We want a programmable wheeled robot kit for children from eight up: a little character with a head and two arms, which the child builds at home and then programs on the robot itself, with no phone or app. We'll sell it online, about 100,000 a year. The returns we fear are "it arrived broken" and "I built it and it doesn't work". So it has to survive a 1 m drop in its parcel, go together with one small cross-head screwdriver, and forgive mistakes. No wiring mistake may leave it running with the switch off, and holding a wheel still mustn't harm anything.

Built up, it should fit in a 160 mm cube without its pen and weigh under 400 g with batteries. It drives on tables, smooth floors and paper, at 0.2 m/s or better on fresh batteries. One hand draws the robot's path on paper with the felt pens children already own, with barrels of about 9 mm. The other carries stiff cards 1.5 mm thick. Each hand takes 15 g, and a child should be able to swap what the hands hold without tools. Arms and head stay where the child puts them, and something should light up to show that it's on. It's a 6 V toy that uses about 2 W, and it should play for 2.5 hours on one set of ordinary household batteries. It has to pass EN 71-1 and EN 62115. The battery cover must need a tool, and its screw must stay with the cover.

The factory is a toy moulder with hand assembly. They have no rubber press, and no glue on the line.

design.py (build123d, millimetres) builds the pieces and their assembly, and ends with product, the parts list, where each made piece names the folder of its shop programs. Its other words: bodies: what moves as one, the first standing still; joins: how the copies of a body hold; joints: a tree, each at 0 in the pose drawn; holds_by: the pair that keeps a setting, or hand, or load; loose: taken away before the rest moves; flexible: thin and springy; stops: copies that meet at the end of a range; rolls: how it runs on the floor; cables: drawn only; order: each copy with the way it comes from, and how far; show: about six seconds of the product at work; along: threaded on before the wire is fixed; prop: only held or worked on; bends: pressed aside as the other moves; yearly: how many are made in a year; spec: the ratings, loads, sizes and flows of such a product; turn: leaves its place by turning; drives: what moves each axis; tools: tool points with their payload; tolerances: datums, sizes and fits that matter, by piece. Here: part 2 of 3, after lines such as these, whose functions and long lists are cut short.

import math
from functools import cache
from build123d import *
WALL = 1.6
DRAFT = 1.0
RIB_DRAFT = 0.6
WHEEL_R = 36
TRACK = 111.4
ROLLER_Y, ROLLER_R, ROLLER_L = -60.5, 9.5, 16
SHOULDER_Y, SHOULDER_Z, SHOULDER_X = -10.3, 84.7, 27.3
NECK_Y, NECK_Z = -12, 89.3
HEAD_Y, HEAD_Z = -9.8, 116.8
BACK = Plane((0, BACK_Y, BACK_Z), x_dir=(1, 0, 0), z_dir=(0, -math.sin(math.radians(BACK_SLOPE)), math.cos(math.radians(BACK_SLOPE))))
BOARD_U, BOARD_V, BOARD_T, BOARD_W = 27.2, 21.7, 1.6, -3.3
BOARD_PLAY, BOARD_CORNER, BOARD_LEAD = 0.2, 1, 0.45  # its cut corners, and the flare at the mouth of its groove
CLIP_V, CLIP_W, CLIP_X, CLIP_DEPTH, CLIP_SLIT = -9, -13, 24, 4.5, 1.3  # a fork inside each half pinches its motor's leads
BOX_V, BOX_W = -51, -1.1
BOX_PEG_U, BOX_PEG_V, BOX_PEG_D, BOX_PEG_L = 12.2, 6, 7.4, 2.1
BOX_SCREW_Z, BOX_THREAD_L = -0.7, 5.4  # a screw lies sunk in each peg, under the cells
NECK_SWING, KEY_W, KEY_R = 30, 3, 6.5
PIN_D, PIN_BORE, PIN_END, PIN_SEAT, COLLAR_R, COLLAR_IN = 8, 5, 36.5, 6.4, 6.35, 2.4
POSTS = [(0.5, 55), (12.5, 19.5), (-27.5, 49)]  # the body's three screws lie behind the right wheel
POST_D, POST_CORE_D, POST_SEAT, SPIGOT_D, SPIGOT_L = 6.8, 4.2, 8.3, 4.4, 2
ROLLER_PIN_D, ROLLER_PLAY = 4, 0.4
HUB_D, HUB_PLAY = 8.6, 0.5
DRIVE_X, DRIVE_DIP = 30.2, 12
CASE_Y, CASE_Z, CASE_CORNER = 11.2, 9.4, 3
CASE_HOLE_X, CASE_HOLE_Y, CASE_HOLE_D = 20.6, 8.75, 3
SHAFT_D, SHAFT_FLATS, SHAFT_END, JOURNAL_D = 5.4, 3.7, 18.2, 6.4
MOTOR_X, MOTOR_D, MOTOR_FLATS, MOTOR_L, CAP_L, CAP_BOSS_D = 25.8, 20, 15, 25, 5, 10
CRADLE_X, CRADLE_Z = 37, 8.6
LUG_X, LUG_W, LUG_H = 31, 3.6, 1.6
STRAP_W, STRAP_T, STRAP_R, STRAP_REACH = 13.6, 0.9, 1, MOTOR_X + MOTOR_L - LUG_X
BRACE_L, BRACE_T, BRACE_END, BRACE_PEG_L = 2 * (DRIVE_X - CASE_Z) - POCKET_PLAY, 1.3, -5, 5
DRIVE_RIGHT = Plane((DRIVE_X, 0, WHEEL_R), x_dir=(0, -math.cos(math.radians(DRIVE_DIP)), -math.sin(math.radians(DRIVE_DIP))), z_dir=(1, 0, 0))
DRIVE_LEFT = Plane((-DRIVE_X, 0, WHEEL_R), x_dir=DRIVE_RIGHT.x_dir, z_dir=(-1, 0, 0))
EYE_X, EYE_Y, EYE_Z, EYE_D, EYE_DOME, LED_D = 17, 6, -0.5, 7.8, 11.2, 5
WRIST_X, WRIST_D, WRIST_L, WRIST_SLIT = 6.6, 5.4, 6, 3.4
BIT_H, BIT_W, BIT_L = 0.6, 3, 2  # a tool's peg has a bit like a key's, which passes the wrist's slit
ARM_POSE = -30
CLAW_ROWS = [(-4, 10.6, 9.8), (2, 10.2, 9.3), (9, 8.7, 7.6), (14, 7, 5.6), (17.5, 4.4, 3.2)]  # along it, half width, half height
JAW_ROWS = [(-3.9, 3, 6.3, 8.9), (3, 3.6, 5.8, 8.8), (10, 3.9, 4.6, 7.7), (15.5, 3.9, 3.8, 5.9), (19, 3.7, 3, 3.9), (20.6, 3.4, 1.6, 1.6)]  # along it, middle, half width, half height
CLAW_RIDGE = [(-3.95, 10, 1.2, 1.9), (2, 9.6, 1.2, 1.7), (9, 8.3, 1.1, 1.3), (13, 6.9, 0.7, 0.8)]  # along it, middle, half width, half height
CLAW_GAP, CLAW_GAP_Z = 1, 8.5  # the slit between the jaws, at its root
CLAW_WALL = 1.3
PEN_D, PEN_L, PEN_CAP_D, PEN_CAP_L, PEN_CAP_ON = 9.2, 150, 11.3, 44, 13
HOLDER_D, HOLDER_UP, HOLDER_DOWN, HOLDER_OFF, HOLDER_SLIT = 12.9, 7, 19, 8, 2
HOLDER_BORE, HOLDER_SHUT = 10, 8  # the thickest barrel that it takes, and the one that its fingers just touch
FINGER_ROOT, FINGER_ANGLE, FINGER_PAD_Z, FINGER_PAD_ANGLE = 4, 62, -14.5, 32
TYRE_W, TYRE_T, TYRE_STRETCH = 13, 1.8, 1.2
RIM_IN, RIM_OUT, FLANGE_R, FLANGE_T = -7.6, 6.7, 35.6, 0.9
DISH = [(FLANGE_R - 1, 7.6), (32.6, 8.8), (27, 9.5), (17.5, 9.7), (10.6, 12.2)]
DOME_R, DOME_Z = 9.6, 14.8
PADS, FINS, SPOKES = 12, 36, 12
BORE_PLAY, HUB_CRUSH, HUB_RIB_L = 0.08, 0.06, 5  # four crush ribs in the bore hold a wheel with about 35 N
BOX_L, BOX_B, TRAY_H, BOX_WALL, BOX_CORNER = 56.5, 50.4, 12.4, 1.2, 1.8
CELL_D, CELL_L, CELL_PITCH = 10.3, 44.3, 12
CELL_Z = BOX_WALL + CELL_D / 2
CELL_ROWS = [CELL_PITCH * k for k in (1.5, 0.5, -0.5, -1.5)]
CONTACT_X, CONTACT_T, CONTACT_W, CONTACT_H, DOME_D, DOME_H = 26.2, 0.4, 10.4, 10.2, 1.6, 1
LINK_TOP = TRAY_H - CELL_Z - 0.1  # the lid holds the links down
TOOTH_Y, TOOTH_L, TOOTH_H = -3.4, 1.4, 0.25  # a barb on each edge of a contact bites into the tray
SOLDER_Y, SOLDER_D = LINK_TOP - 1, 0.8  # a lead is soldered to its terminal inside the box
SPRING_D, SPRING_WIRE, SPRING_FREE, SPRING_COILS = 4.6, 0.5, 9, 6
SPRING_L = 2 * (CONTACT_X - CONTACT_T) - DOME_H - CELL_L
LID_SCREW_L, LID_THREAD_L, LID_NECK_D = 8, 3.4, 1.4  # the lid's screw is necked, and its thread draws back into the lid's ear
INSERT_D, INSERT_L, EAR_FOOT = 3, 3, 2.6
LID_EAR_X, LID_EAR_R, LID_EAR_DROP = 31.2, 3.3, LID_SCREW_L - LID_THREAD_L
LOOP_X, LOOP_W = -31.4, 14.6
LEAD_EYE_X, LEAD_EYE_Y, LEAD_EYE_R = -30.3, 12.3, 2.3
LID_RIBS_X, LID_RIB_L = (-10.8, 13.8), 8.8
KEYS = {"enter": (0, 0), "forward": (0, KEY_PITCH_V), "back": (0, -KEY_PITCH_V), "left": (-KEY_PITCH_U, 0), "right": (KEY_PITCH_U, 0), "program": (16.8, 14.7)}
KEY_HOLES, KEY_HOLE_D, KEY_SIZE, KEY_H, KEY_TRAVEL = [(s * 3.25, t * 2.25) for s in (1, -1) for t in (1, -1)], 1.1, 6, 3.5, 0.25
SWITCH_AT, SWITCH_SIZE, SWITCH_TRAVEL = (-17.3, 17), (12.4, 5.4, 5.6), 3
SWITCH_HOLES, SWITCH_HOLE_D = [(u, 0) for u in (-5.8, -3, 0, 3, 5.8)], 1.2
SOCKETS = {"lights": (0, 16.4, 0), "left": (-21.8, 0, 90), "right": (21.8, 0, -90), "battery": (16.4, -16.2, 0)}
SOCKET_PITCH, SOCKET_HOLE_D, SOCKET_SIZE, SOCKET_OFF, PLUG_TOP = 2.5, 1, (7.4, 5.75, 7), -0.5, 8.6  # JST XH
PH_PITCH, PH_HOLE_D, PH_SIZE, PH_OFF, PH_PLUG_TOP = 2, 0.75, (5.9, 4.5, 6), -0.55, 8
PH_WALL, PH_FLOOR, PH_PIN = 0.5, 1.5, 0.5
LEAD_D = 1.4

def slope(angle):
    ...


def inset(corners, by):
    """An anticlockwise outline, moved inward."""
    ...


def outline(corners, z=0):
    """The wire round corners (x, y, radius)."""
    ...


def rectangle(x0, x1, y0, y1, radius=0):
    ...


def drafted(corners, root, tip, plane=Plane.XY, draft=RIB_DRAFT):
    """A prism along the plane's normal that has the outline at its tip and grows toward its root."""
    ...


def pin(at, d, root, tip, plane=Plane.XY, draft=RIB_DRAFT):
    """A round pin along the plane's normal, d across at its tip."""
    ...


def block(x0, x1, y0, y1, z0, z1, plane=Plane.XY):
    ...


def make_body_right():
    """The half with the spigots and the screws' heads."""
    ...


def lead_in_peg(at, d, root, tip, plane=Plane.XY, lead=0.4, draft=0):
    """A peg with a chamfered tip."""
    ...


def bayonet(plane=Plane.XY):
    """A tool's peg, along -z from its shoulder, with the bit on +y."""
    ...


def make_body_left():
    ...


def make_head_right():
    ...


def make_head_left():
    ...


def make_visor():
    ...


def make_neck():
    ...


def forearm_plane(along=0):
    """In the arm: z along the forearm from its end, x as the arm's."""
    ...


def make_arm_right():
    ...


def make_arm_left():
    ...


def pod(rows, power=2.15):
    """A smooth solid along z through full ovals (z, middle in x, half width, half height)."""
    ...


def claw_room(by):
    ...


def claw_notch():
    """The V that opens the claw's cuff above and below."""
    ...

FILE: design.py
def claw_gap():
    """The slit between the jaws narrows to its root, so that a card of 1 to 2 mm wedges in it."""
    return drafted(rectangle(-CLAW_GAP / 2, CLAW_GAP / 2, -12, 12), 30, CLAW_GAP_Z, draft=3)


def make_claw():
    """Two fixed jaws in one cuff; z runs from the wrist to their tips."""
    with BuildPart() as claw:
        add(pod([(z, 0, a, b) for z, a, b in CLAW_ROWS]))
        for rows in (JAW_ROWS, CLAW_RIDGE):
            add([pod([(z, s * x, a, b) for z, x, a, b in rows]) for s in (1, -1)])
        add([claw_room(CLAW_WALL), claw_notch()], mode=Mode.SUBTRACT)
        add([pin((0, 0), WRIST_D + 1.4, CLAW_ROWS[-1][0] - 0.8, 0), bayonet()])
        add([claw_gap(), pin((0, 0), 2.2, -WRIST_L - BIT_L - 1, CLAW_GAP_Z - 1.5)], mode=Mode.SUBTRACT)
    return claw.part


def holder_core():
    return pin((0, 0), 2.2, 40, HOLDER_OFF - 1.6, Plane.XZ)


def holder_bore(end=-HOLDER_DOWN):
    return pin((0, 0), HOLDER_BORE + 2 * (end + HOLDER_DOWN) * slope(RIB_DRAFT), HOLDER_UP + 2, end)


def finger_slits():
    """They free the two lips of the tube as long, tapered fingers."""
    ends = [outline(rectangle(-0.4 - grow, 0.4 + grow, HOLDER_BORE / 2 - grow, HOLDER_D / 2 + 0.2 + grow), z) for z, grow in ((-HOLDER_DOWN - 1, (FINGER_ROOT + HOLDER_DOWN + 1) * slope(3)), (FINGER_ROOT, 0))]
    return [Solid.make_loft([Rot(Z=s * FINGER_ANGLE) * wire for wire in ends], ruled=True) for s in (1, -1)]


def finger_pad(s):
    """A ramp on a finger. The two press a barrel against the back of the bore, and hold one of 9 mm with about 0.7 N."""
    middle = Vector(0, (HOLDER_SHUT - HOLDER_BORE) / 2, FINGER_PAD_Z)
    way = Vector(s * math.sin(math.radians(FINGER_PAD_ANGLE)), math.cos(math.radians(FINGER_PAD_ANGLE)), 0)
    crest, wall = HOLDER_SHUT / 2, HOLDER_BORE / 2 + 1.4
    sections = [outline(rectangle(r, wall, -half, half), z) for z, r, half in ((-4, wall - 0.4, 0.55), (0, crest, 0.7), (6, wall - 0.3, 0.55))]
    return Solid.make_loft([Plane(middle, x_dir=way, z_dir=(0, 0, 1)) * wire for wire in sections], ruled=True)


def make_pen_holder():
    """A slit tube along z; its peg points to -y."""
    peg = Plane((0, -HOLDER_OFF, 0), x_dir=(1, 0, 0), z_dir=(0, 1, 0))
    with BuildPart() as holder:
        for end in (HOLDER_UP, -HOLDER_DOWN):
            add(pin((0, 0), HOLDER_D - 2 * abs(end) * slope(DRAFT), 0, end, draft=DRAFT))
        add([pin((0, 0), WRIST_D + 1.6, HOLDER_OFF - PEN_D / 2 - 0.2, 0, peg, 0), bayonet(peg)])
        add([holder_bore(-HOLDER_DOWN - 1), holder_core(), *finger_slits()], mode=Mode.SUBTRACT)
        for end in (HOLDER_UP + 1, -HOLDER_DOWN - 1):
            add(drafted(rectangle(-HOLDER_SLIT / 2, HOLDER_SLIT / 2, 2, HOLDER_D), end, 0, draft=DRAFT), mode=Mode.SUBTRACT)
        add([finger_pad(s) for s in (1, -1)])
    return holder.part


def double_d(d, flats):
    """The section of a shaft, or a motor, with two flats."""
    with BuildSketch() as section:
        Circle(d / 2)
        Rectangle(d + 1, flats, mode=Mode.INTERSECT)
    return section.sketch


def hub_bore(mouth, floor):
    """For the TT gearmotor's output, 5.4 across and 3.7 over its flats. The flats drive; the ribs only centre the wheel and keep it on."""
    with BuildPart() as bore:
        for z in (mouth, floor):
            play = BORE_PLAY + 2 * (floor - z) * slope(RIB_DRAFT)
            with BuildSketch(Plane.XY.offset(z)):
                add(double_d(SHAFT_D + play, SHAFT_FLATS + play))
        loft(ruled=True)
        for angle, across in ((0, SHAFT_D), (90, SHAFT_FLATS), (180, SHAFT_D), (270, SHAFT_FLATS)):
            crest = across / 2 - HUB_CRUSH
            ridge = lambda r: [(r, 0, 0), (r + 0.6, -0.6, 0), (r + 0.6, 0.6, 0)]
            rib = [outline(ridge(crest + rise), z) for z, rise in ((floor - HUB_RIB_L - 1.5, 0.3), (floor - HUB_RIB_L, 0), (floor + 0.5, 0))]
            add(Solid.make_loft([Rot(Z=angle) * wire for wire in rib], ruled=True), mode=Mode.SUBTRACT)
    return bore.part


def dish_z(r):
    """The height of the wheel's face at a radius."""
    (r0, z0), (r1, z1) = next((pair for pair in zip(DISH, DISH[1:]) if r >= pair[1][0]), DISH[-2:])
    return z0 + (z1 - z0) * (r - r0) / (r1 - r0)


def wheel_boss(radii, rise, angle):
    """A raised sector that follows the wheel's face."""
    with BuildPart() as boss:
        with BuildSketch(Plane.XZ.rotated((0, 0, -angle / 2))):
            Polygon(*((r, dish_z(r) - 0.5) for r in radii), *((r, dish_z(r) + rise) for r in radii[::-1]), align=None)
        revolve(axis=Axis.Z, revolution_arc=angle)
    return boss.part


def make_wheel():
    rim = WHEEL_R - TYRE_T + TYRE_STRETCH / 2
    lean = (RIM_OUT - RIM_IN) * slope(0.75)
    hub_end, bore_end = DRIVE_X + CASE_Z + 1.2 - TRACK / 2, DRIVE_X + SHAFT_END - TRACK / 2
    with BuildPart() as room:
        with BuildSketch(Plane.XZ):
            Polygon((0, RIM_IN - 1), (rim - WALL + lean, RIM_IN - 1), (rim - WALL - 0.05, RIM_OUT - 0.4), *((r - 0.5, z - WALL) for r, z in DISH[1:]), (0, DOME_Z - WALL - 0.5), align=None)
        revolve(axis=Axis.Z)
        add(pin((0, 0), HUB_D, DOME_Z, hub_end), mode=Mode.SUBTRACT)
        with PolarLocations(0, SPOKES, 15):
            add(drafted(rectangle(HUB_D / 2 - 0.5, rim, -0.45, 0.45), DOME_Z, 0), mode=Mode.SUBTRACT)
    with BuildPart() as wheel:
        with BuildSketch(Plane.XZ):
            with BuildLine():
                # The tyre lies in a groove between the flange and a lip
                groove = [(FLANGE_R - 0.4, RIM_IN), (FLANGE_R, RIM_IN + 0.4), (FLANGE_R, -RIM_OUT), (rim, 0.08 - RIM_OUT), (rim, RIM_OUT - 0.08), (FLANGE_R, RIM_OUT)]
                Polyline((0, DOME_Z), (0, RIM_IN), *groove, (FLANGE_R - 0.1, RIM_OUT + FLANGE_T), *DISH, (DOME_R + 0.8, DISH[-1][1] + 0.6), (DOME_R, DISH[-1][1] + 0.6))
                TangentArc((0, DOME_Z), (DOME_R, DISH[-1][1] + 0.6), tangent=(1, 0))
            make_face()
        revolve(axis=Axis.Z)
        add(pin((0, 0), HUB_D, RIM_IN, hub_end))
        with PolarLocations(0, PADS):
            add(wheel_boss((33.6, 32.6, 28.6), 0.7, 22))
        with PolarLocations(0, PADS, 180 / PADS):
            add(wheel_boss((27.8, 27, 23), 0.6, 20))
        with PolarLocations(0, FINS):
            add(wheel_boss((21.6, 17.5, 11.6), 0.7, 5))
        add(room.part, mode=Mode.SUBTRACT)
        # Bore for the gearmotor's output, and the core behind it
        add([hub_bore(hub_end, bore_end), pin((0, 0), SHAFT_FLATS - 0.7, bore_end, DOME_Z - WALL - 0.4), pin((0, 0), SHAFT_D - 0.6, hub_end - 0.1, hub_end + 0.7, draft=45)], mode=Mode.SUBTRACT)
    return wheel.part


def make_tyre():
    with BuildPart() as tyre:
        with BuildSketch():
            Circle(WHEEL_R)
            Circle(WHEEL_R - TYRE_T, mode=Mode.SUBTRACT)
        extrude(amount=TYRE_W / 2, both=True)
    return tyre.part


def make_tail_roller():
    end, bore = ROLLER_L / 2, ROLLER_PIN_D + 0.3
    with BuildPart() as pocket:
        add(pin((0, 0), 2 * ROLLER_R - 6.4, end + 1, 0.7, draft=2))
        add(pin((0, 0), bore + 2.6, 0, end + 1), mode=Mode.SUBTRACT)
        with PolarLocations(0, 2, 0, 180):
            add(drafted(rectangle(-ROLLER_R, ROLLER_R, -0.5, 0.5), 0, end + 1), mode=Mode.SUBTRACT)
    with BuildPart() as roller:
        with BuildSketch(Plane.XZ):
            with BuildLine():
                ThreePointArc((ROLLER_R - 1.7, -end), (ROLLER_R, 0), (ROLLER_R - 1.7, end))
                Polyline((ROLLER_R - 1.7, end), (bore / 2 + 0.5, end), (bore / 2 + 0.1, end - 0.5), (bore / 2, 0), (bore / 2 + 0.1, 0.5 - end), (bore / 2 + 0.5, -end), (ROLLER_R - 1.7, -end))
            make_face()
        revolve(axis=Axis.Z)
        add([pocket.part, pocket.part.mirror(Plane.XY)], mode=Mode.SUBTRACT)
    return roller.part


def make_motor_brace():
    """An H that stands between the backs of the gearmotors and takes a push on either wheel; z from its middle. Two pegs sit in the mounting holes of the left one."""
    half, wide = BRACE_T / 2, CASE_HOLE_Y
    with BuildPart() as brace:
        for end in (BRACE_L / 2, -BRACE_L / 2):
            add([drafted(rectangle(*sizes), 0, end) for sizes in ((BRACE_END, CASE_HOLE_X, -half, half), (BRACE_END - half, BRACE_END + half, -wide, wide), (CASE_HOLE_X - half, CASE_HOLE_X + half, -wide, wide))])
            add([pin((CASE_HOLE_X, s * CASE_HOLE_Y), CASE_HOLE_D + 0.4, 0, end) for s in (1, -1)])
        add([lead_in_peg((CASE_HOLE_X, s * CASE_HOLE_Y), CASE_HOLE_D - 0.3, BRACE_L / 2, BRACE_L / 2 + BRACE_PEG_L, lead=0.6, draft=RIB_DRAFT) for s in (1, -1)])
    return brace.part


def make_output_shaft():
    with BuildPart() as shaft:
        with BuildSketch(Plane.XY.offset(CASE_Z + 0.8)):
            add(double_d(SHAFT_D, SHAFT_FLATS))
        extrude(amount=SHAFT_END - CASE_Z - 0.8)
        chamfer(shaft.faces().sort_by(Axis.Z)[-1].edges(), 0.3)
        add(pin((0, 0), JOURNAL_D, 1.5 - CASE_Z, CASE_Z + 0.8, draft=0))
        add(pin((0, 0), 1.8, SHAFT_END, CASE_Z, draft=0), mode=Mode.SUBTRACT)
    return shaft.part


def cradle(d, flats, x0, x1):
    """The motor's section along x."""
    with BuildPart() as part:
        with BuildSketch(Plane.YZ.offset(x0)):
            add(double_d(d, flats))
        extrude(amount=x1 - x0)
    return part.part


def make_gearcase():
    """The gearmotor's case, with the cradle of its motor; the gears inside it are left undrawn."""
    walls = [(x, y, CASE_CORNER if x < 0 else 0.8) for x, y, _ in rectangle(-CASE_Y, MOTOR_X, -CASE_Y, CASE_Y)]
    with BuildPart() as case:
        add([drafted(walls, -CASE_Z, CASE_Z, draft=0), cradle(2 * CASE_Y - 0.1, 2 * CRADLE_Z, MOTOR_X - 0.5, CRADLE_X)])
        add(block(LUG_X - LUG_W / 2, LUG_X + LUG_W / 2, -LUG_W / 2, LUG_W / 2, -CRADLE_Z - LUG_H, CRADLE_Z + LUG_H))
        # The tab at its end, the locating stud, the mounting holes, and the ways of output and motor
        add([drafted(rectangle(-CASE_Y - 5, -CASE_Y + 1, -2.5, 2.5, 1), -1.4, 1.4, draft=0), pin((CASE_Y, 0), 4, CASE_Z, CASE_Z + 1.9, draft=0)])
        with Locations((CASE_HOLE_X, CASE_HOLE_Y), (CASE_HOLE_X, -CASE_HOLE_Y), (-CASE_Y - 2.6, 0)):
            Hole(CASE_HOLE_D / 2)
        add([pin((0, 0), JOURNAL_D + 0.1, 1.4 - CASE_Z, CASE_Z, draft=0), cradle(MOTOR_D + 0.1, MOTOR_FLATS + 0.1, MOTOR_X, CRADLE_X + 1)], mode=Mode.SUBTRACT)
    return case.part


def strap_form(by):
    """The strap's room, grown by a thickness."""
    top, flare = STRAP_REACH + LUG_W / 2 + 1.5, slope(RIB_DRAFT)
    corners = [(s * (CRADLE_Z + by + (z + by) * flare), z, STRAP_R + by if z < 1 else 0) for s, z in ((-1, -by), (1, -by), (1, top), (-1, top))]
    return drafted(corners, -STRAP_W, STRAP_W, Plane.XZ, 0) & drafted(rectangle(-20, 20, -STRAP_W / 2, STRAP_W / 2), top + 1, -STRAP_T, draft=2)


def strap_windows():
    return [block(s * (CRADLE_Z - 0.5), s * 40, -LUG_W / 2 - 0.2, LUG_W / 2 + 0.2, STRAP_REACH - LUG_W / 2 - 0.3, STRAP_REACH + LUG_W / 2) for s in (1, -1)]


def make_motor_strap():
    """It holds the motor in its cradle; z from the motor's back toward the lugs."""
    with BuildPart() as strap:
        add(strap_form(STRAP_T))
        add([strap_form(0), *strap_windows()], mode=Mode.SUBTRACT)
        Cylinder(CAP_BOSS_D / 2 + 0.2, 4, mode=Mode.SUBTRACT)
    return strap.part


def make_motor_can():
    """130-size motor; z along its shaft from the front face."""
    with BuildPart() as can:
        with BuildSketch():
            add(double_d(MOTOR_D, MOTOR_FLATS))
        extrude(amount=CAP_L - MOTOR_L)
        fillet(can.faces().sort_by(Axis.Z)[-1].edges(), 0.8)
    return can.part


def make_motor_end_cap():
    with BuildPart() as cap:
        with BuildSketch(Plane.XY.offset(CAP_L - MOTOR_L)):
            add(double_d(MOTOR_D, MOTOR_FLATS))
        extrude(amount=-CAP_L)
        fillet(cap.faces().sort_by(Axis.Z)[0].edges(), 1)
        add(pin((0, 0), CAP_BOSS_D, -MOTOR_L, -MOTOR_L - 2, draft=0))
        # Its two solder tags
        add([block(MOTOR_D / 2 - 2.5, MOTOR_D / 2 + 1.5, s * 3 - 1, s * 3 + 1, -MOTOR_L + 2.3, -MOTOR_L + 2.7) for s in (1, -1)])
    return cap.part


def tray_outline(by=0):
    return inset(rectangle(-BOX_L / 2, BOX_L / 2, -BOX_B / 2, BOX_B / 2, BOX_CORNER), by)


def loop_window():
    return drafted(rectangle(LOOP_X - 2, -BOX_L / 2 - 0.25, -LOOP_W / 2, LOOP_W / 2), -8, TRAY_H + BOX_WALL + 0.1)


def lid_ear(root, tip, start):
    return drafted([(start, -LID_EAR_R, 0), (LID_EAR_X + LID_EAR_R, -LID_EAR_R, LID_EAR_R - 0.05), (LID_EAR_X + LID_EAR_R, LID_EAR_R, LID_EAR_R - 0.05), (start, LID_EAR_R, 0)], root, tip)


def box_screw_wells():
    return [pin((s * BOX_PEG_U, BOX_PEG_V), d, BOX_WALL + 0.5, floor, draft=DRAFT) for s in (1, -1) for d, floor in ((4.3, BOX_SCREW_Z), (2.3, -BOX_PEG_L))]

def ear_relief():
    """The way of the lid's ear, and the seat of the brass insert under it."""
    top = TRAY_H - LID_EAR_DROP
    way = drafted(rectangle(BOX_L / 2 - 0.06, BOX_L, -LID_EAR_R - 0.5, LID_EAR_R + 0.5), TRAY_H + 1, top)
    return [way, pin((LID_EAR_X, 0), INSERT_D, top + 0.1, top - INSERT_L - 1, draft=0), pin((LID_EAR_X, 0), 2.3, top, EAR_FOOT, draft=DRAFT)]


def lead_ways():
    """A notch under the lid for each lead, which its insulation fills."""
    return [drafted(rectangle(-BOX_L / 2 - 1, -CONTACT_X, y - LEAD_D / 2 - 0.05, y + LEAD_D / 2 + 0.05), TRAY_H + 1, CELL_Z + SOLDER_Y - LEAD_D / 2 - 0.05) for y in CELL_ROWS[::3]]


def make_battery_tray():
    lean, face, top = TRAY_H * slope(RIB_DRAFT), CONTACT_X - CONTACT_T - 0.05, TRAY_H - 1.6
    with BuildPart() as room:
        add(drafted(tray_outline(BOX_WALL + lean), TRAY_H + 1, BOX_WALL))
        # Dividers between the cells
        add([drafted(rectangle(-face + 2.2, face - 2.2, y - 0.62, y + 0.62), 0, CELL_Z) for y in (-CELL_PITCH, 0, CELL_PITCH)], mode=Mode.SUBTRACT)
        # Each contact stands between a rib behind its dome and lips at its edges
        for s, edges in ((1, (-2, 0, 2)), (-1, (-2, -1, 1, 2))):
            add([drafted(rectangle(s * (CONTACT_X + 0.12), s * BOX_L, y - 0.7, y + 0.7), 0, top) for y in CELL_ROWS], mode=Mode.SUBTRACT)
            for y in (k * CELL_PITCH for k in edges):
                add(drafted(rectangle(s * (face - 1.45), s * (face - 0.15), y - 2, y + 2), 0, top), mode=Mode.SUBTRACT)
                add(drafted(rectangle(s * (face - 0.5), s * BOX_L, y - 0.7, y + 0.7), 0, top - 0.2), mode=Mode.SUBTRACT)
    with BuildPart() as tray:
        add(drafted(tray_outline(lean), TRAY_H, 0))
        add(lid_ear(TRAY_H - LID_EAR_DROP, EAR_FOOT, BOX_L / 2 - 0.6))
        for s in (1, -1):
            add(drafted(rectangle(LEAD_EYE_X - LEAD_EYE_R, -BOX_L / 2 + 0.6, s * LEAD_EYE_Y - LEAD_EYE_R, s * LEAD_EYE_Y + LEAD_EYE_R, 1.5), TRAY_H, TRAY_H - 2.5))
            add(pin((LEAD_EYE_X, s * LEAD_EYE_Y), LEAD_D + 0.9, 0, TRAY_H + 1, draft=0), mode=Mode.SUBTRACT)
        # The loop that holds the lid's tongue
        add([drafted(rectangle(LOOP_X, -BOX_L / 2 + 0.6, s * (LOOP_W / 2 + 0.05), s * (LOOP_W / 2 + 1.5), 0.3), TRAY_H, TRAY_H - 4) for s in (1, -1)])
        add(drafted(rectangle(LOOP_X, -BOX_L / 2 - 0.35, -LOOP_W / 2 - 1.5, LOOP_W / 2 + 1.5, 0.5), TRAY_H, TRAY_H + 2 * BOX_WALL + 0.1))
        add(loop_window(), mode=Mode.SUBTRACT)
        # Two hollow pegs that sit in the body's collars
        add([lead_in_peg((s * BOX_PEG_U, BOX_PEG_V), BOX_PEG_D, 0, -BOX_PEG_L, draft=DRAFT) for s in (1, -1)])
        for rooms in ([room.part], box_screw_wells(), ear_relief(), lead_ways()):
            add(rooms, mode=Mode.SUBTRACT)
    return tray.part


def make_battery_lid():
    """z from the tray's rim."""
    with BuildPart() as lid:
        add(drafted(tray_outline(0.05), 0, BOX_WALL, draft=2))
        fillet(lid.faces().sort_by(Axis.Z)[-1].edges(), 0.6)
        add(drafted(rectangle(LOOP_X + 0.2, -BOX_L / 2 + 1, -LOOP_W / 2 + 0.25, LOOP_W / 2 - 0.25, 0.5), 0, BOX_WALL - 0.05))
        add([lid_ear(0, BOX_WALL, BOX_L / 2 - 1), lid_ear(0, -LID_EAR_DROP, BOX_L / 2 + 0.15)])
        # Ribs that hold the cells down, and lips inside the tray's long walls
        add([block(x - 0.5, x + 0.5, y - LID_RIB_L / 2, y + LID_RIB_L / 2, CELL_Z + CELL_D / 2 + 0.3 - TRAY_H, 0) for x in LID_RIBS_X for y in CELL_ROWS])
        add([block(-20, 20, s * (BOX_B / 2 - BOX_WALL - 1.25), s * (BOX_B / 2 - BOX_WALL - 0.15), -1.2, 0) for s in (1, -1)])
        # The screw's thread is run once through a hole under its size, and then stays captive in the room below it
        with Locations((LID_EAR_X, 0, BOX_WALL)):
            CounterBoreHole(LID_NECK_D / 2 + 0.1, 2.1, BOX_WALL)
        add(pin((LID_EAR_X, 0), 2.4, -LID_EAR_DROP - 0.1, LID_THREAD_L + 0.1 - LID_EAR_DROP, draft=DRAFT), mode=Mode.SUBTRACT)
    return lid.part


def tooth(edge):
    """A barb on a contact's edge, from its lower end up."""
    return [(edge, TOOTH_Y), (edge + math.copysign(TOOTH_H, edge), TOOTH_Y + TOOTH_L), (edge, TOOTH_Y + TOOTH_L + TOOTH_H)]


def contact(domes, top):
    """A contact plate, with an embossed dome for each cell; z toward the cells."""
    width = CONTACT_W + CELL_PITCH * (len(domes) - 1)
    with BuildPart() as plate:
        with BuildSketch():
            with Locations((0, top)):
                RectangleRounded(width, top + CONTACT_H / 2, 1, align=(Align.CENTER, Align.MAX))
            Polygon(*tooth(width / 2), *tooth(-width / 2)[::-1], align=None)
        extrude(amount=CONTACT_T)
        for x in domes:
            add(pin((x, 0), DOME_D, CONTACT_T, CONTACT_T + DOME_H, draft=45))
            add(pin((x, 0), DOME_D, 0, DOME_H, draft=45), mode=Mode.SUBTRACT)
    return plate.part


def make_contact_link():
    return contact((-CELL_PITCH / 2, CELL_PITCH / 2), LINK_TOP)


def make_contact_terminal():
    """Its lead is soldered into the hole above the dome."""
    with BuildPart() as terminal:
        add(contact((0,), LINK_TOP))
        with Locations((0, SOLDER_Y)):
            Hole(SOLDER_D / 2)
    return terminal.part


def make_contact_spring():
    with BuildPart() as spring:
        with BuildSketch():
            Circle(SPRING_D / 2)
            Circle(SPRING_D / 2 - SPRING_WIRE, mode=Mode.SUBTRACT)
        extrude(amount=SPRING_L)
    return spring.part


def make_cell():
    with BuildPart() as cell:
        add(pin((0, 0), CELL_D, 0, CELL_L - 1.2, draft=0))
        chamfer(cell.edges().filter_by(GeomType.CIRCLE), 0.45)
        add(pin((0, 0), 3.7, 1, CELL_L, draft=0))
    return cell.part


def tapping_screw(d, length):
    with BuildPart() as screw:
        with BuildSketch(Plane.XZ):
            Polygon((0, -length), (0.2, -length), (d / 2, 0.8 * d - length), (d / 2, 0), (0.95 * d, 0), (0.95 * d, 0.48 * d), (0.65 * d, 0.83 * d), (0, 0.83 * d), align=None)
        revolve(axis=Axis.Z)
        with BuildSketch(Plane.XY.offset(0.83 * d)):
            Rectangle(d, 0.25 * d)
            Rectangle(0.25 * d, d)
        extrude(amount=-0.45 * d, mode=Mode.SUBTRACT)
    return screw.part


def make_lid_screw():
    """M2 captive pan head screw."""
    thread = LID_THREAD_L - LID_SCREW_L
    with BuildPart() as screw:
        with BuildSketch(Plane.XZ):
            Polygon((0, -LID_SCREW_L), (0.75, -LID_SCREW_L), (1, 0.25 - LID_SCREW_L), (1, thread), (LID_NECK_D / 2, thread), (LID_NECK_D / 2, 0), (1.9, 0), (1.9, 0.8), (1.2, 1.5), (0, 1.5), align=None)
        revolve(axis=Axis.Z)
        with BuildSketch(Plane.XY.offset(1.5)):
            Rectangle(2, 0.5)
            Rectangle(0.5, 2)
        extrude(amount=-0.9, mode=Mode.SUBTRACT)
    return screw.part


def make_lid_insert():
    with BuildPart() as insert:
        with BuildSketch():
            Circle(INSERT_D / 2)
            Circle(1, mode=Mode.SUBTRACT)
        extrude(amount=-INSERT_L)
    return insert.part


def make_box_screw():
    return tapping_screw(2, 8)


def make_body_screw():
    return tapping_screw(2, 16)


def make_led():
    with BuildPart() as led:
        add(pin((0, 0), LED_D, 0, 8.6, draft=0))
        fillet(led.edges().sort_by(Axis.Z)[-1], LED_D / 2 - 0.1)
        add(pin((0, 0), 5.8, 0, 1, draft=0))
        add([block(s * 1.0, s * 1.5, -0.25, 0.25, -4, 0) for s in (1, -1)])
    return led.part


def socket_place(name):
    u, v, angle = SOCKETS[name]
    return Location((u, v, BOARD_T), (0, 0, angle))


def socket_sizes(name):
    """The pitch of its pins, their holes, and the height of its plug."""
    return (PH_PITCH, PH_HOLE_D, PH_PLUG_TOP) if name == "battery" else (SOCKET_PITCH, SOCKET_HOLE_D, PLUG_TOP)


def make_circuit_board():
    with BuildPart() as board:
        with BuildSketch():
            chamfer(Rectangle(2 * BOARD_U, 2 * BOARD_V).vertices(), BOARD_CORNER)
            with Locations(*KEYS.values()), Locations(*KEY_HOLES):
                Circle(KEY_HOLE_D / 2, mode=Mode.SUBTRACT)
            with Locations(SWITCH_AT), Locations(*SWITCH_HOLES):
                Circle(SWITCH_HOLE_D / 2, mode=Mode.SUBTRACT)
            for name, (u, v, angle) in SOCKETS.items():
                pitch, hole, _ = socket_sizes(name)
                with Locations(Location((u, v), angle)), GridLocations(pitch, 0, 2, 1):
                    Circle(hole / 2, mode=Mode.SUBTRACT)
            # The third pin of the lights' socket
            with Locations((SOCKETS["lights"][0] + 1.5 * SOCKET_PITCH, SOCKETS["lights"][1])):
                Circle(SOCKET_HOLE_D / 2, mode=Mode.SUBTRACT)
        extrude(amount=BOARD_T)
    return board.part


def make_button_base():
    """6 x 6 tact switch; z from the board's face."""
    with BuildPart() as base:
        add(block(-KEY_SIZE / 2, KEY_SIZE / 2, -KEY_SIZE / 2, KEY_SIZE / 2, 0, KEY_H - 0.3))
        add([pin((s * 2.1, t * 2.1), 1.1, KEY_H - 0.3, KEY_H + 0.4, draft=0) for s in (1, -1) for t in (1, -1)])
        add([block(x - math.copysign(0.3, x), x + math.copysign(0.1, x), y - 0.35, y + 0.35, -3.2, 1.6) for x, y in KEY_HOLES])
        add(pin((0, 0), 4.3, KEY_H - 1 - KEY_TRAVEL, KEY_H, draft=0), mode=Mode.SUBTRACT)
    return base.part


def make_button_cover():
    with BuildPart() as cover:
        with BuildSketch(Plane.XY.offset(KEY_H - 0.3)):
            Rectangle(KEY_SIZE, KEY_SIZE)
            Circle(1.75, mode=Mode.SUBTRACT)
            with GridLocations(4.2, 4.2, 2, 2):
                Circle(0.55, mode=Mode.SUBTRACT)
        extrude(amount=0.3)
    return cover.part


def make_button_plunger():
    with BuildPart() as plunger:
        add(pin((0, 0), 4.2, KEY_H - 1, KEY_H - 0.3, draft=0))
        add(pin((0, 0), 3.4, KEY_H - 0.3, 5, draft=0))
        fillet(plunger.edges().sort_by(Axis.Z)[-1], 0.4)
    return plunger.part


def make_switch_case():
    length, width, height = SWITCH_SIZE
    with BuildPart() as case:
        add(drafted(rectangle(-length / 2, length / 2, -width / 2, width / 2, 0.3), 0, height, draft=0))
        add([block(u - 0.2, u + 0.2, -0.4, 0.4, -3.2, 0) for u, _ in SWITCH_HOLES])
        add(block(-SWITCH_TRAVEL / 2 - 1.5, SWITCH_TRAVEL / 2 + 1.5, -1.55, 1.55, height - 1, height), mode=Mode.SUBTRACT)
        add(block(-SWITCH_TRAVEL - 3, SWITCH_TRAVEL + 2.9, -2.1, 2.1, height - 2.5, height - 0.4), mode=Mode.SUBTRACT)
    return case.part


def make_switch_slider():
    height = SWITCH_SIZE[2]
    with BuildPart() as slider:
        add(block(-4.3, 4.3, -2.05, 2.05, height - 2.45, height - 0.45))
        add(block(-1.5, 1.5, -1.5, 1.5, height - 0.45, height + 4))
        add([block(u - 0.18, u + 0.18, -2, 2, height + 3.6, height + 4) for u in (-0.75, 0, 0.75)], mode=Mode.SUBTRACT)
    return slider.part


def make_socket(pins=2):
    """JST XH; z from the board's face, x from midway between its first two pins."""
    length, width, height = SOCKET_SIZE
    more = (pins - 2) * SOCKET_PITCH
    with BuildPart() as socket:
        add(block(-length / 2, length / 2 + more, SOCKET_OFF - width / 2, SOCKET_OFF + width / 2, 0, height))
        add(block(-2.95, 2.95 + more, SOCKET_OFF - 2.15, SOCKET_OFF + 2.15, 1.6, height), mode=Mode.SUBTRACT)
        for x in (-2, 2 + more):
            add(block(x - 0.5, x + 0.5, -width, 0, 3.6, height), mode=Mode.SUBTRACT)
        add(block(-0.8, 0.8, -width, 0, 2.6, 4.4), mode=Mode.SUBTRACT)
        for x in ((k - 0.5) * SOCKET_PITCH for k in range(pins)):
            add(block(x - 0.32, x + 0.32, -0.32, 0.32, -3.2, 6))
    return socket.part


def make_plug(pins=2):
    face = SOCKET_OFF - 2.1
    more = (pins - 2) * SOCKET_PITCH
    with BuildPart() as plug:
        add(block(-2.9, 2.9 + more, face, SOCKET_OFF + 2.1, 1.6, PLUG_TOP))
        add(block(-3.65, 3.65 + more, face, SOCKET_OFF + 2.1, PLUG_TOP - 0.8, PLUG_TOP))
        # Two keys, the ways of the socket's pins, and the mouths of the leads
        for x in (-2, 2 + more):
            add(block(x - 0.4, x + 0.4, face - 0.7, face, 3.8, PLUG_TOP))
        for x in ((k - 0.5) * SOCKET_PITCH for k in range(pins)):
            add(block(x - 0.35, x + 0.35, -0.35, 0.35, 1.6, 6.1), mode=Mode.SUBTRACT)
            add(pin((x, 0), LEAD_D + 0.3, PLUG_TOP - 1.5, PLUG_TOP, draft=0), mode=Mode.SUBTRACT)
        with BuildSketch(Plane.YZ):
            Polygon((face, 2.8), (face, 4.35), (face - 0.4, 4.35), (face - 0.4, 4), align=None)
        extrude(amount=0.7, both=True)
    return plug.part


def make_battery_socket():
    """JST PH, two pins; z from the board's face."""
    length, width, height = PH_SIZE
    u, v = length / 2 - PH_WALL, width / 2 - PH_WALL
    with BuildPart() as socket:
        add(block(-length / 2, length / 2, PH_OFF - width / 2, PH_OFF + width / 2, 0, height))
        add(block(-u, u, PH_OFF - v, PH_OFF + v, PH_FLOOR, height), mode=Mode.SUBTRACT)
        # The way of the plug's key, and the window for its catch
        add([block(-0.6, 0.6, 0, width, 2.4, height), block(-0.8, 0.8, -width, 0, 2.6, 4.4)], mode=Mode.SUBTRACT)
        add([block((s * PH_PITCH - PH_PIN) / 2, (s * PH_PITCH + PH_PIN) / 2, -PH_PIN / 2, PH_PIN / 2, -3.4, 5.2) for s in (1, -1)])
    return socket.part


def make_battery_plug():
    """JST PHR-2; z from the board's face."""
    length, width, _ = PH_SIZE
    u, v, way = length / 2 - PH_WALL - 0.05, width / 2 - PH_WALL - 0.05, PH_PIN / 2 + 0.03
    face = PH_OFF - v
    with BuildPart() as plug:
        add(block(-u, u, face, PH_OFF + v, PH_FLOOR, PH_PLUG_TOP))
        add(block(-2.9, 2.9, PH_OFF - width / 2, PH_OFF + v, PH_PLUG_TOP - 0.8, PH_PLUG_TOP))
        # A key, the ways of the socket's pins, and the mouths of the leads
        add(block(-0.5, 0.5, PH_OFF + v, PH_OFF + width / 2, 2.6, PH_PLUG_TOP))
        for s in (1, -1):
            add(block(s * PH_PITCH / 2 - way, s * PH_PITCH / 2 + way, -way, way, PH_FLOOR, 5.3), mode=Mode.SUBTRACT)
            add(pin((s * PH_PITCH / 2, 0), LEAD_D + 0.2, PH_PLUG_TOP - 1.5, PH_PLUG_TOP, draft=0), mode=Mode.SUBTRACT)
        with BuildSketch(Plane.YZ):
            Polygon((face, 2.8), (face, 4.35), (face - 0.4, 4.35), (face - 0.4, 4), align=None)
        extrude(amount=0.7, both=True)
    return plug.part


def make_pen():
    """z from its tip."""
    with BuildPart() as pen:
        with BuildSketch(Plane.XZ):
            Polygon((0, 0), (0.4, 0), (1.2, 3), (1.3, 5), (2.2, 5.5), (PEN_D / 2, 19), (PEN_D / 2, PEN_L), (0, PEN_L), align=None)
        revolve(axis=Axis.Z)
        add(pin((0, 0), PEN_D - 3, PEN_L, 22, draft=0), mode=Mode.SUBTRACT)
    return pen.part


def make_pen_cap():
    """It sits on the pen's back end; z from its mouth."""
    r = PEN_CAP_D / 2
    with BuildPart() as cap:
        with BuildSketch(Plane.XZ):
            Polygon((PEN_D / 2, 0), (r, 0), (r, 1.2), (r - 0.5, 1.8), (r - 0.9, PEN_CAP_L - 1), (r - 1.9, PEN_CAP_L), (0, PEN_CAP_L), (0, PEN_CAP_L - 2), (r - 2, PEN_CAP_L - 2), (PEN_D / 2, PEN_CAP_ON), align=None)
        revolve(axis=Axis.Z)
        add([block(r - 0.1, r + 1, -1.5, 1.5, -9, 12), block(r - 0.9, r, -1.5, 1.5, 1, 12)])
    return cap.part


# Where the pieces stand. Copies that come in pairs are numbered left, right.
SIDES = {"left": -1, "right": 1}
DRIVES = {"left": DRIVE_LEFT, "right": DRIVE_RIGHT}
BOARD = BACK.offset(BOARD_W)
BOX = Plane(BACK.from_local_coords((0, BOX_V, BOX_W)), x_dir=BACK.x_dir, z_dir=BACK.z_dir)
HEAD = Location((0, HEAD_Y, HEAD_Z))
ARMS = {side: Location((s * SHOULDER_X, SHOULDER_Y, SHOULDER_Z), (ARM_POSE, 0, 0)) for side, s in SIDES.items()}
WRISTS = {side: Plane(ARMS[side] * Pos((s - 1) * WRIST_X, 0, 0) * forearm_plane().location) for side, s in SIDES.items()}
HOLDER = Plane(WRISTS["right"].offset(HOLDER_OFF).origin, x_dir=(1, 0, 0), z_dir=-WRISTS["right"].y_dir)
# The pen lies along the back of the holder's bore, with its tip on the floor
PEN_BED = Plane(HOLDER.location * Location((0, (PEN_D - HOLDER_BORE) / 2, -HOLDER_DOWN), (RIB_DRAFT, 0, 0)))
PEN = PEN_BED.offset((0.13 - PEN_BED.origin.Z) / PEN_BED.z_dir.Z)
POLES = (1, -1, 1, -1)  # the way that each cell's plus points
MOTOR = Plane((MOTOR_X, 0, 0), x_dir=(0, 1, 0), z_dir=(-1, 0, 0)).location
EYES = [HEAD * Plane((s * EYE_X, EYE_Y - 1, EYE_Z), x_dir=(1, 0, 0), z_dir=(0, 1, 0)).location for s in SIDES.values()]


def in_drives(piece, place=Location()):
    return [drive.location * place * piece for drive in DRIVES.values()]


def in_cradles(piece):
    """Both motors lie with their solder tags upward."""
    return [DRIVES[side].location * Rot(X=90 + 90 * s) * MOTOR * piece for side, s in SIDES.items()]


def on_wall(s, y, inward=0):
    """A place on an end wall of the battery tray, z toward the cells."""
    return BOX.location * Plane((s * (CONTACT_X - inward), y, CELL_Z), x_dir=(0, -s, 0), z_dir=(-s, 0, 0)).location


def on_wheels(piece):
    return [Plane((s * TRACK / 2, 0, WHEEL_R), x_dir=DRIVE_RIGHT.x_dir, z_dir=(s, 0, 0)).location * piece for s in SIDES.values()]


def on_keys(piece):
    return [BOARD.location * Pos(u, v, BOARD_T) * piece for u, v in KEYS.values()]


def on_sockets(piece):
    return [BOARD.location * socket_place(side) * piece for side in SIDES]


if __name__ == "__main__":
    link_plate, terminal, spring, cell, led = make_contact_link(), make_contact_terminal(), make_contact_spring(), make_cell(), make_led()
    body_screw, box_screw = make_body_screw(), make_box_screw()
    assembly = Compound(children=[
        Location() * make_body_left(),  # Body left-1
        Location() * make_body_right(),  # Body right-1
        Location((0, ROLLER_Y, ROLLER_R), (0, 90, 0)) * make_tail_roller(),  # Tail roller-1
        *on_wheels(make_wheel()),  # Wheel
        *on_wheels(make_tyre()),  # Tyre
        *in_drives(make_gearcase()),  # Gearcase
        *in_drives(make_output_shaft()),  # Output shaft
        *in_cradles(make_motor_can()),  # Motor can
        *in_cradles(make_motor_end_cap()),  # Motor end cap
        *in_drives(make_motor_strap(), Plane((MOTOR_X + MOTOR_L, 0, 0), x_dir=(0, 0, 1), z_dir=(-1, 0, 0)).location),  # Motor strap
        DRIVE_LEFT.offset(-CASE_Z - BRACE_L / 2).location * make_motor_brace(),  # Motor brace-1
        *[Location((POST_SEAT, *at), (0, 90, 0)) * body_screw for at in POSTS],  # Body screw
        Location((0, NECK_Y, NECK_Z)) * make_neck(),  # Neck-1
        HEAD * make_head_left(),  # Head left-1
        HEAD * make_head_right(),  # Head right-1
        HEAD * make_visor(),  # Visor-1
        *[eye * led for eye in EYES],  # LED
        ARMS["left"] * make_arm_left(),  # Arm left-1
        ARMS["right"] * make_arm_right(),  # Arm right-1
        WRISTS["left"].location * make_claw(),  # Claw-1
        HOLDER.location * make_pen_holder(),  # Pen holder-1
        PEN.location * make_pen(),  # Pen-1
        PEN.location * Location((0, 0, PEN_L - PEN_CAP_ON), (0, 0, 50)) * make_pen_cap(),  # Pen cap-1
        BOARD.location * make_circuit_board(),  # Circuit board-1
        *on_keys(make_button_base()),  # Button base
        *on_keys(make_button_cover()),  # Button cover
        *on_keys(make_button_plunger()),  # Button
        BOARD.location * Pos(*SWITCH_AT, BOARD_T) * make_switch_case(),  # Slide switch-1
        BOARD.location * Pos(SWITCH_AT[0] - SWITCH_TRAVEL / 2, SWITCH_AT[1], BOARD_T) * make_switch_slider(),  # Switch slider-1
        *on_sockets(make_socket()),  # Socket
        *on_sockets(make_plug()),  # Plug
        BOARD.location * socket_place("lights") * make_socket(3),  # Lights socket-1
        BOARD.location * socket_place("lights") * make_plug(3),  # Lights plug-1
        BOARD.location * socket_place("battery") * make_battery_socket(),  # Battery socket-1
        BOARD.location * socket_place("battery") * make_battery_plug(),  # Battery plug-1
        BOX.location * make_battery_tray(),  # Battery tray-1
        *[BOX.location * Pos(s * BOX_PEG_U, BOX_PEG_V, BOX_SCREW_Z) * box_screw for s in SIDES.values()],  # Box screw
        BOX.location * Pos(LID_EAR_X, 0, TRAY_H - LID_EAR_DROP) * make_lid_insert(),  # Lid insert-1
        BOX.location * Pos(0, 0, TRAY_H) * make_battery_lid(),  # Battery lid-1
        BOX.location * Pos(LID_EAR_X, 0, TRAY_H) * make_lid_screw(),  # Lid screw-1
        *[on_wall(s, y) * link_plate for s, y in ((1, CELL_PITCH), (-1, 0), (1, -CELL_PITCH))],  # Contact link
        *[on_wall(-1, y) * terminal for y in CELL_ROWS[::3]],  # Contact terminal
        *[on_wall(-s, y, CONTACT_T) * spring for s, y in zip(POLES, CELL_ROWS)],  # Contact spring
        *[on_wall(-s, y, CONTACT_T + SPRING_L) * cell for s, y in zip(POLES, CELL_ROWS)],  # Cell
    ])


def xyz(vector):
    return [round(value, 4) for value in vector]


def moulded(folder, material, finish):
    return {"folder": folder, "material": material, "finish": finish}


def hinge(name, on, at, axis, **more):
    return {"name": name, "type": "hinge", "on": on, "moves": name, "at": xyz(at), "axis": xyz(axis), **more}


def put(*copies, way, travel=30):
    return {"put": list(copies), "from": xyz(way), "travel": travel}


def group(name, first, *steps):
    return {"group": name, "steps": [{"put": first if isinstance(first, list) else [first]}, *steps]}


def lead(colour, *runs):
    """A 26 AWG lead; each run is a body, a frame, and the points in it, some with a direction."""
    through = []
    for body, frame, *points in runs:
        frame = Plane(frame) if isinstance(frame, Location) else frame
        for point in points:
            at = frame.from_local_coords(point[:3])
            through.append([body, xyz(at), *([xyz((frame.from_local_coords(point[3:]) - frame.origin).normalized())] if point[3:] else [])])
    return {"d": LEAD_D, "finish": f"{colour} plastic", "through": through}


def into_plug(name, pole):
    pitch, _, top = socket_sizes(name)
    return ("frame", BOARD.location * socket_place(name), (pole * pitch / 2, 0, top + 1.5, 0, 0, -1), (pole * pitch / 2, 0, top - 1.4, 0, 0, -1))


def motor_lead(side, pole):
    """From a solder tag, up under the back and through the fork, out through the rim's notch and over to its plug."""
    s = SIDES[side]
    v = pole * s * -1.2
    tag = ("frame", DRIVES[side], (MOTOR_X + MOTOR_L - 3.3, -s * (MOTOR_D / 2 + 1.2), 3 * pole, -1, -s * 0.25, 0))
    way = ("frame", BACK, (s * (27.5 + 1.5 * pole), -22, -12.5), (s * (CLIP_X + CLIP_DEPTH + LEAD_D * (pole / 2 - 1)), CLIP_V, CLIP_W, 0, 1, 0), (s * 28.2, v, -5.5, s * 0.35, 0.1, 1), (s * 33.5, v + 2 * s, 9), (s * 36.5, v + 4 * s + 0.5, 18), (s * 31, v + 4 * s + 0.5, 22.5), (s * 24, v + s, 17))
    return lead(RED if pole < 0 else BLACK, tag, way, into_plug(side, pole))


def battery_lead(pole):
    """From a terminal out through its notch, down through its eye, and in an arch over the board."""
    y, z, eye_y = pole * CELL_ROWS[0], CELL_Z + SOLDER_Y, pole * LEAD_EYE_Y
    loop = [(-CONTACT_X, y, z, -1, 0, 0), (-BOX_L / 2, y, z, -1, 0, 0), (LEAD_EYE_X - 2, y + pole * 0.6, z + 3.6, -0.1, 0, 1), (LEAD_EYE_X - 1.1, (y + eye_y) / 2, z + 7, 0.3, -pole, 0), (LEAD_EYE_X, eye_y, TRAY_H + 2, 0, 0, -1)]
    start = ("frame", BOX, *loop, (LEAD_EYE_X, eye_y, TRAY_H - 2.5, 0, 0, -1))
    if pole < 0:
        way = ("frame", BACK, (-32.6, -59, 3.5), (-33.6, -50, 10), (-30.8, -42, 16), (-25.9, -34, 19), (-19.6, -25, 20), (-10.4, -18.3, 20), (4, -14.7, 18.5), (12, -15, 15))
    else:
        way = ("frame", BACK, (-31, -35, 3.5), (-30.6, -27, 7), (-21.6, -22, 15), (-10, -18.6, 17.8), (0.4, -16.6, 17), (8, -12.8, 19), (15, -13.6, 16))
    return lead(RED if pole < 0 else BLACK, start, way, into_plug("battery", pole))


def light_lead(pole):
    """From an LED, out of the back of the head, and down behind the neck."""
    x = pole * 0.9
    led = ("head", EYES[pole > 0], (-pole * 1.25, 0, -4, 0, 0, -1))
    inside = ("head", HEAD, (pole * 8, -6.5, -3.5), (x, -10.1, -10.4, 0, -0.7, -0.72), (x, -12.6, -13, 0, -0.7, -0.72))
    loop = [(-3.5, -30, 99.8), (-9.5, -36, 98), (-8, -42, 95.8), (-3, -44, 92.5)] if pole < 0 else [(-4, -29, 101.8), (-8.5, -35, 101), (-5.5, -42, 98.6), (-0.5, -44, 94.2)]
    return lead(RED if pole < 0 else BLACK, led, inside, ("frame", Plane.XY, *loop), into_plug("lights", pole))


def drive_steps(side, n):
    return [group(f"{side} gearmotor", [f"{piece}-{n}" for piece in ("Gearcase", "Output shaft", "Motor can", "Motor end cap", "Motor strap")]),
            group(f"{side} wheel", f"Wheel-{n}", put(f"Tyre-{n}", way=-DRIVES[side].z_dir))]


WHITE, GREY, ORANGE, RED, BLACK = "#f1f0ee plastic", "#454b50 plastic", "translucent #f05808 plastic", "#e8401e", "black"
ACROSS, UP, OUT = Vector(-1, 0, 0), Vector(0, 0, 1), BACK.z_dir
NUMBERED = list(zip(SIDES, (1, 2)))
MOTOR_NAME = "TT geared DC motor 120:1, single output, 6 V, 84 rpm free, 0.29 N m and 0.8 A at stall"
BUTTON_NAME, SWITCH_NAME, PEN_NAME = "tact switch 6 x 6 x 5", "slide switch SS-12F44, 0.5 A 50 V", "felt-tip pen 9 mm"
SOCKET_COPIES, PLUG_COPIES = ("Socket-1", "Socket-2", "Lights socket-1", "Battery socket-1"), ("Plug-1", "Plug-2", "Lights plug-1", "Battery plug-1")
SPRUNG_PLATES = ("Contact terminal-1", "Contact link-1", "Contact link-2", "Contact link-3")
TOOLS = {"left": "Claw-1", "right": "Pen holder-1"}
SHOULDER_RANGES = {"left": [-2, 64.5], "right": [-2, 67.5]}  # from the arm on the body to its tool on the head; with a pen in, the right one meets the head sooner

product = {
    "name": "Programmable wheeled toy robot",
    "yearly": 100000,
    "pieces": {
        "Body left": moulded("body_left", "ABS", WHITE),
        "Body right": moulded("body_right", "ABS", WHITE),
        "Head left": moulded("head_left", "ABS", WHITE),
        "Head right": moulded("head_right", "ABS", WHITE),
        "Visor": moulded("visor", "PC", ORANGE),
        "Neck": moulded("neck", "ABS", GREY),
        "Arm left": moulded("arm_left", "ABS", GREY),
        "Arm right": moulded("arm_right", "ABS", GREY),
        "Claw": moulded("claw", "ABS", GREY),
        "Pen holder": moulded("pen_holder", "ABS", GREY) | {"flexible": True},  # a clip with a wall of 1.2, whose fingers spring by 1
        "Wheel": moulded("wheel", "ABS", GREY),
        "Tail roller": moulded("tail_roller", "acetal (POM)", GREY),
        "Tyre": {"folder": "tyre", "material": "rubber NR", "finish": "#a83c14 rubber"},
        "Motor brace": moulded("motor_brace", "ABS", GREY),
        "Battery tray": moulded("battery_tray", "PC", ORANGE),
        "Battery lid": moulded("battery_lid", "PC", "clear #ff6a00 plastic"),
        "Contact link": {"folder": "contact_link", "material": "steel DC01", "finish": "nickel"},
        "Contact terminal": {"folder": "contact_terminal", "material": "steel DC01", "finish": "nickel"},
        "Contact spring": {"folder": "contact_spring", "material": "spring steel", "finish": "nickel"},
        "Circuit board": {"folder": "circuit_board", "material": "FR4", "finish": "#0c4a1e plastic"},
        "Gearcase": {"bought": MOTOR_NAME, "finish": "#dcdcd8 plastic", "material": "ABS", "grams": 10.5},
        "Output shaft": {"bought": MOTOR_NAME, "finish": "#f4f1e4 plastic", "material": "acetal (POM)", "grams": 1},
        "Motor can": {"bought": MOTOR_NAME, "finish": "zinc steel", "material": "steel DC01", "grams": 16.4},
        "Motor end cap": {"bought": MOTOR_NAME, "finish": "#7fa6c4 plastic", "material": "PA6", "grams": 1.5},
        "Motor strap": {"bought": MOTOR_NAME, "finish": "clear", "material": "PP", "grams": 0.6},
        "Body screw": {"bought": "TAPPING 2x16"},
        "Box screw": {"bought": "TAPPING 2x8"},
        "Lid screw": {"bought": "captive pan head screw M2x8, cross recess, necked", "finish": "zinc steel", "material": "cold-heading steel C10C", "grams": 0.25,
                      "threads": [{"male": True, "d": 2, "pitch": 0.4, "from": [0, 0, LID_THREAD_L - LID_SCREW_L], "to": [0, 0, -LID_SCREW_L]}]},
        "Lid insert": {"bought": "INSERT M2x3"},
        "Cell": {"bought": "CELL AAA", "finish": "#e88a20 paint", "grams": 11.5},
        "LED": {"bought": "LED 5", "finish": "red plastic"},
        "Button base": {"bought": BUTTON_NAME, "finish": "black plastic", "material": "PA6", "grams": 0.2},
        "Button cover": {"bought": BUTTON_NAME, "finish": "nickel", "material": "stainless steel 304", "grams": 0.06},
        "Button": {"bought": BUTTON_NAME, "finish": "black plastic", "material": "PA6", "grams": 0.04},
        "Slide switch": {"bought": SWITCH_NAME, "finish": "nickel", "material": "steel DC01", "grams": 0.9},
        "Switch slider": {"bought": SWITCH_NAME, "finish": "black plastic", "material": "acetal (POM)", "grams": 0.1},
        "Socket": {"bought": "JST B2B-XH-A socket, 2 pins, 3 A", "finish": "white plastic", "material": "PA6", "grams": 0.3},
        "Plug": {"bought": "JST XHP-2 plug with crimp contacts, 3 A", "finish": "white plastic", "material": "PA6", "grams": 0.3},
        "Lights socket": {"bought": "JST B3B-XH-A socket, 3 pins, 3 A", "finish": "white plastic", "material": "PA6", "grams": 0.4},
        "Lights plug": {"bought": "JST XHP-3 plug with crimp contacts, 3 A", "finish": "white plastic", "material": "PA6", "grams": 0.4},
        "Battery socket": {"bought": "JST B2B-PH-K-S socket, 2 pins, 2 A", "finish": "white plastic", "material": "PA6", "grams": 0.15},
        "Battery plug": {"bought": "JST PHR-2 plug with crimp contacts, 2 A", "finish": "white plastic", "material": "PA6", "grams": 0.15},
        "Pen": {"bought": PEN_NAME, "finish": "clear", "material": "PS", "grams": 5.5, "prop": True},
        "Pen cap": {"bought": PEN_NAME, "finish": "black plastic", "material": "PP", "grams": 1, "prop": True},
    },
    "bodies": {
        "frame": ["Body left-1"],
        **{f"{side} wheel": [f"Wheel-{n}", f"Tyre-{n}", f"Output shaft-{n}"] for side, n in NUMBERED},
        "tail roller": ["Tail roller-1"],
        "head": ["Neck-1", "Head left-1", "Head right-1", "Visor-1", "LED-1", "LED-2"],
        "left shoulder": ["Arm left-1"],
        "right shoulder": ["Arm right-1"],
        "left wrist": ["Claw-1"],
        "right wrist": ["Pen holder-1"],
        "pen": ["Pen-1", "Pen cap-1"],
        "switch": ["Switch slider-1"],
        **{f"{key} key": [f"Button-{n}"] for n, key in enumerate(KEYS, 1)},
    },

    "joins": [
        ["Lid insert-1", "Battery tray-1", "press"],
        # The contacts hold by their barbs, the neck's bar by its crush ribs and the head's latch, and a wheel by its crush ribs
        *[[plate, "Battery tray-1", "press"] for plate in (*SPRUNG_PLATES, "Contact terminal-2")],
        ["Head right-1", "Head left-1", "snap"],
        ["Neck-1", "Head left-1", "press"],
        ["Neck-1", "Head right-1", "press"],
        *[[f"Wheel-{n}", f"Output shaft-{n}", "press"] for n in (1, 2)],
        *[[f"Tyre-{n}", f"Wheel-{n}", "press"] for n in (1, 2)],
        # An arm's beads only keep it on its pin: it still turns, and a hand pulls it off
        ["Arm left-1", "Body left-1", "snap"],
        ["Arm right-1", "Body right-1", "snap"],
        *[[f"Gearcase-{n}", f"Body {side}-1", "snap"] for side, n in NUMBERED],
        *[[f"Contact spring-{n}", plate, "solder"] for n, plate in enumerate(SPRUNG_PLATES, 1)],
        *[[copy, "Circuit board-1", "solder"] for copy in ("Slide switch-1", *(f"Button base-{n}" for n in range(1, 7)), *SOCKET_COPIES)],
        *[[plug, socket, "snap"] for plug, socket in zip(PLUG_COPIES, SOCKET_COPIES)],
    ],
    "joints": [
        *[hinge(f"{side} wheel", "frame", (s * TRACK / 2, 0, WHEEL_R), ACROSS) for side, s in SIDES.items()],
        hinge("tail roller", "frame", (0, ROLLER_Y, ROLLER_R), ACROSS),
        hinge("head", "frame", (0, NECK_Y, NECK_Z), UP, range=[-NECK_SWING, NECK_SWING], holds_by=["Neck-1", "Body right-1"]),
        *[hinge(f"{side} shoulder", "frame", (SIDES[side] * (PIN_END - PIN_SEAT / 2), SHOULDER_Y, SHOULDER_Z), -ACROSS, range=SHOULDER_RANGES[side], holds_by=[f"Arm {side}-1", f"Body {side}-1"]) for side in SIDES],
        # A wrist turns all round, and at one quarter turn its tool can be drawn out
        *[hinge(f"{side} wrist", f"{side} shoulder", WRISTS[side].origin, WRISTS[side].z_dir, holds_by=[tool, f"Arm {side}-1"]) for side, tool in TOOLS.items()],
        # The pen slides anywhere in its holder; its range is the way by which it is taken out
        {"name": "pen", "type": "slide", "on": "right wrist", "moves": "pen", "at": xyz(HOLDER.origin), "axis": xyz(PEN.z_dir), "range": [0, 220], "loose": True, "holds_by": ["Pen-1", "Pen holder-1"]},
        # The switch's own detent holds its slider, and each button's own dome lifts it; neither is drawn
        {"name": "switch", "type": "slide", "on": "frame", "moves": "switch", "at": xyz(BOARD.from_local_coords((*SWITCH_AT, BOARD_T + SWITCH_SIZE[2]))), "axis": xyz(-ACROSS), "range": [0, SWITCH_TRAVEL], "holds_by": ["Switch slider-1", "Slide switch-1"]},
        *[{"name": f"{key} key", "type": "slide", "on": "frame", "moves": f"{key} key", "at": xyz(BOARD.from_local_coords((*at, BOARD_T + KEY_H))), "axis": xyz(-OUT), "range": [0, KEY_TRAVEL], "holds_by": [f"Button-{n}", f"Button base-{n}"]}
          for n, (key, at) in enumerate(KEYS.items(), 1)],
    ],
    "stops": [
        *[{"joint": "head", "at": -s * NECK_SWING, "between": ["Neck-1", f"Body {side}-1"]} for side, s in SIDES.items()],
        *[{"joint": f"{side} shoulder", "at": low, "between": [f"Arm {side}-1", f"Body {side}-1"]} for side, (low, _) in SHOULDER_RANGES.items()],
        *[{"joint": f"{side} shoulder", "at": high, "between": [TOOLS[side], met]} for (side, (_, high)), met in zip(SHOULDER_RANGES.items(), ("Visor-1", "Head right-1"))],
    ],
    "bends": [["Pen holder-1", "Pen-1"]],
    # With 6 V at the motor; the drop in cells, fuses and bridge, a quarter at stall, is left out
    "drives": [{"joint": f"{side} wheel", "by": [f"Gearcase-{n}", f"Output shaft-{n}"], "rated": 0.07, "peak": 0.29, "speed": 450} for side, n in NUMBERED],
    # The claw carries what is wedged between its jaws
    "tools": [{"on": "Claw-1", "at": xyz(WRISTS["left"].from_local_coords((0, 0, JAW_ROWS[-2][0]))), "payload_kg": 0.015}, {"on": "Pen holder-1", "at": xyz(HOLDER.origin), "payload_kg": 0.015}],
    "rolls": {"along": [0, 1, 0], "wheels": [["left wheel", "Tyre-1"], ["right wheel", "Tyre-2"], ["tail roller", "Tail roller-1"]]},
    # Rails: four AAA cells, 6 V, 1.6 A at most with both motors stalled, reach J4 (JST PH, 2 A) by the battery's two leads. A 1.1 A resettable fuse, a MOSFET against reversed cells
    #   and the main MOSFET Q3 (4 A) follow. The slide switch, which is the stop, carries only Q3's gate current, 60 uA. U3 makes 3.3 V, 5 mA, for the controller U1, which reads the six buttons.
    # Left motor: bridge of U2 (DRV8847, 1 A each), resettable fuse F2, socket J2, two leads. Right motor: its other bridge, F3, socket J3, two leads. No brakes, encoders or sensors.
    #   F2 and F3 hold 0.25 A and trip at 0.5 A; a motor draws 0.1 A rolling, 0.15 A with its wheel spinning on the floor, and 0.6 A stalled.
    # Two LEDs in series, 13 mA: transistor Q2, socket J1 with its third pin unused, two leads and a link in the head.
    "cables": [
        *[motor_lead(side, pole) for side in SIDES for pole in (-1, 1)],
        *[run(pole) for run in (battery_lead, light_lead) for pole in (-1, 1)],
        lead(BLACK, ("head", EYES[0], (-1.25, 0, -4, 0, 0, -1)), ("head", HEAD, (-12, -7.5, 3), (12, -7.5, 3)), ("head", EYES[1], (1.25, 0, -4, 0, 0, 1))),
    ],
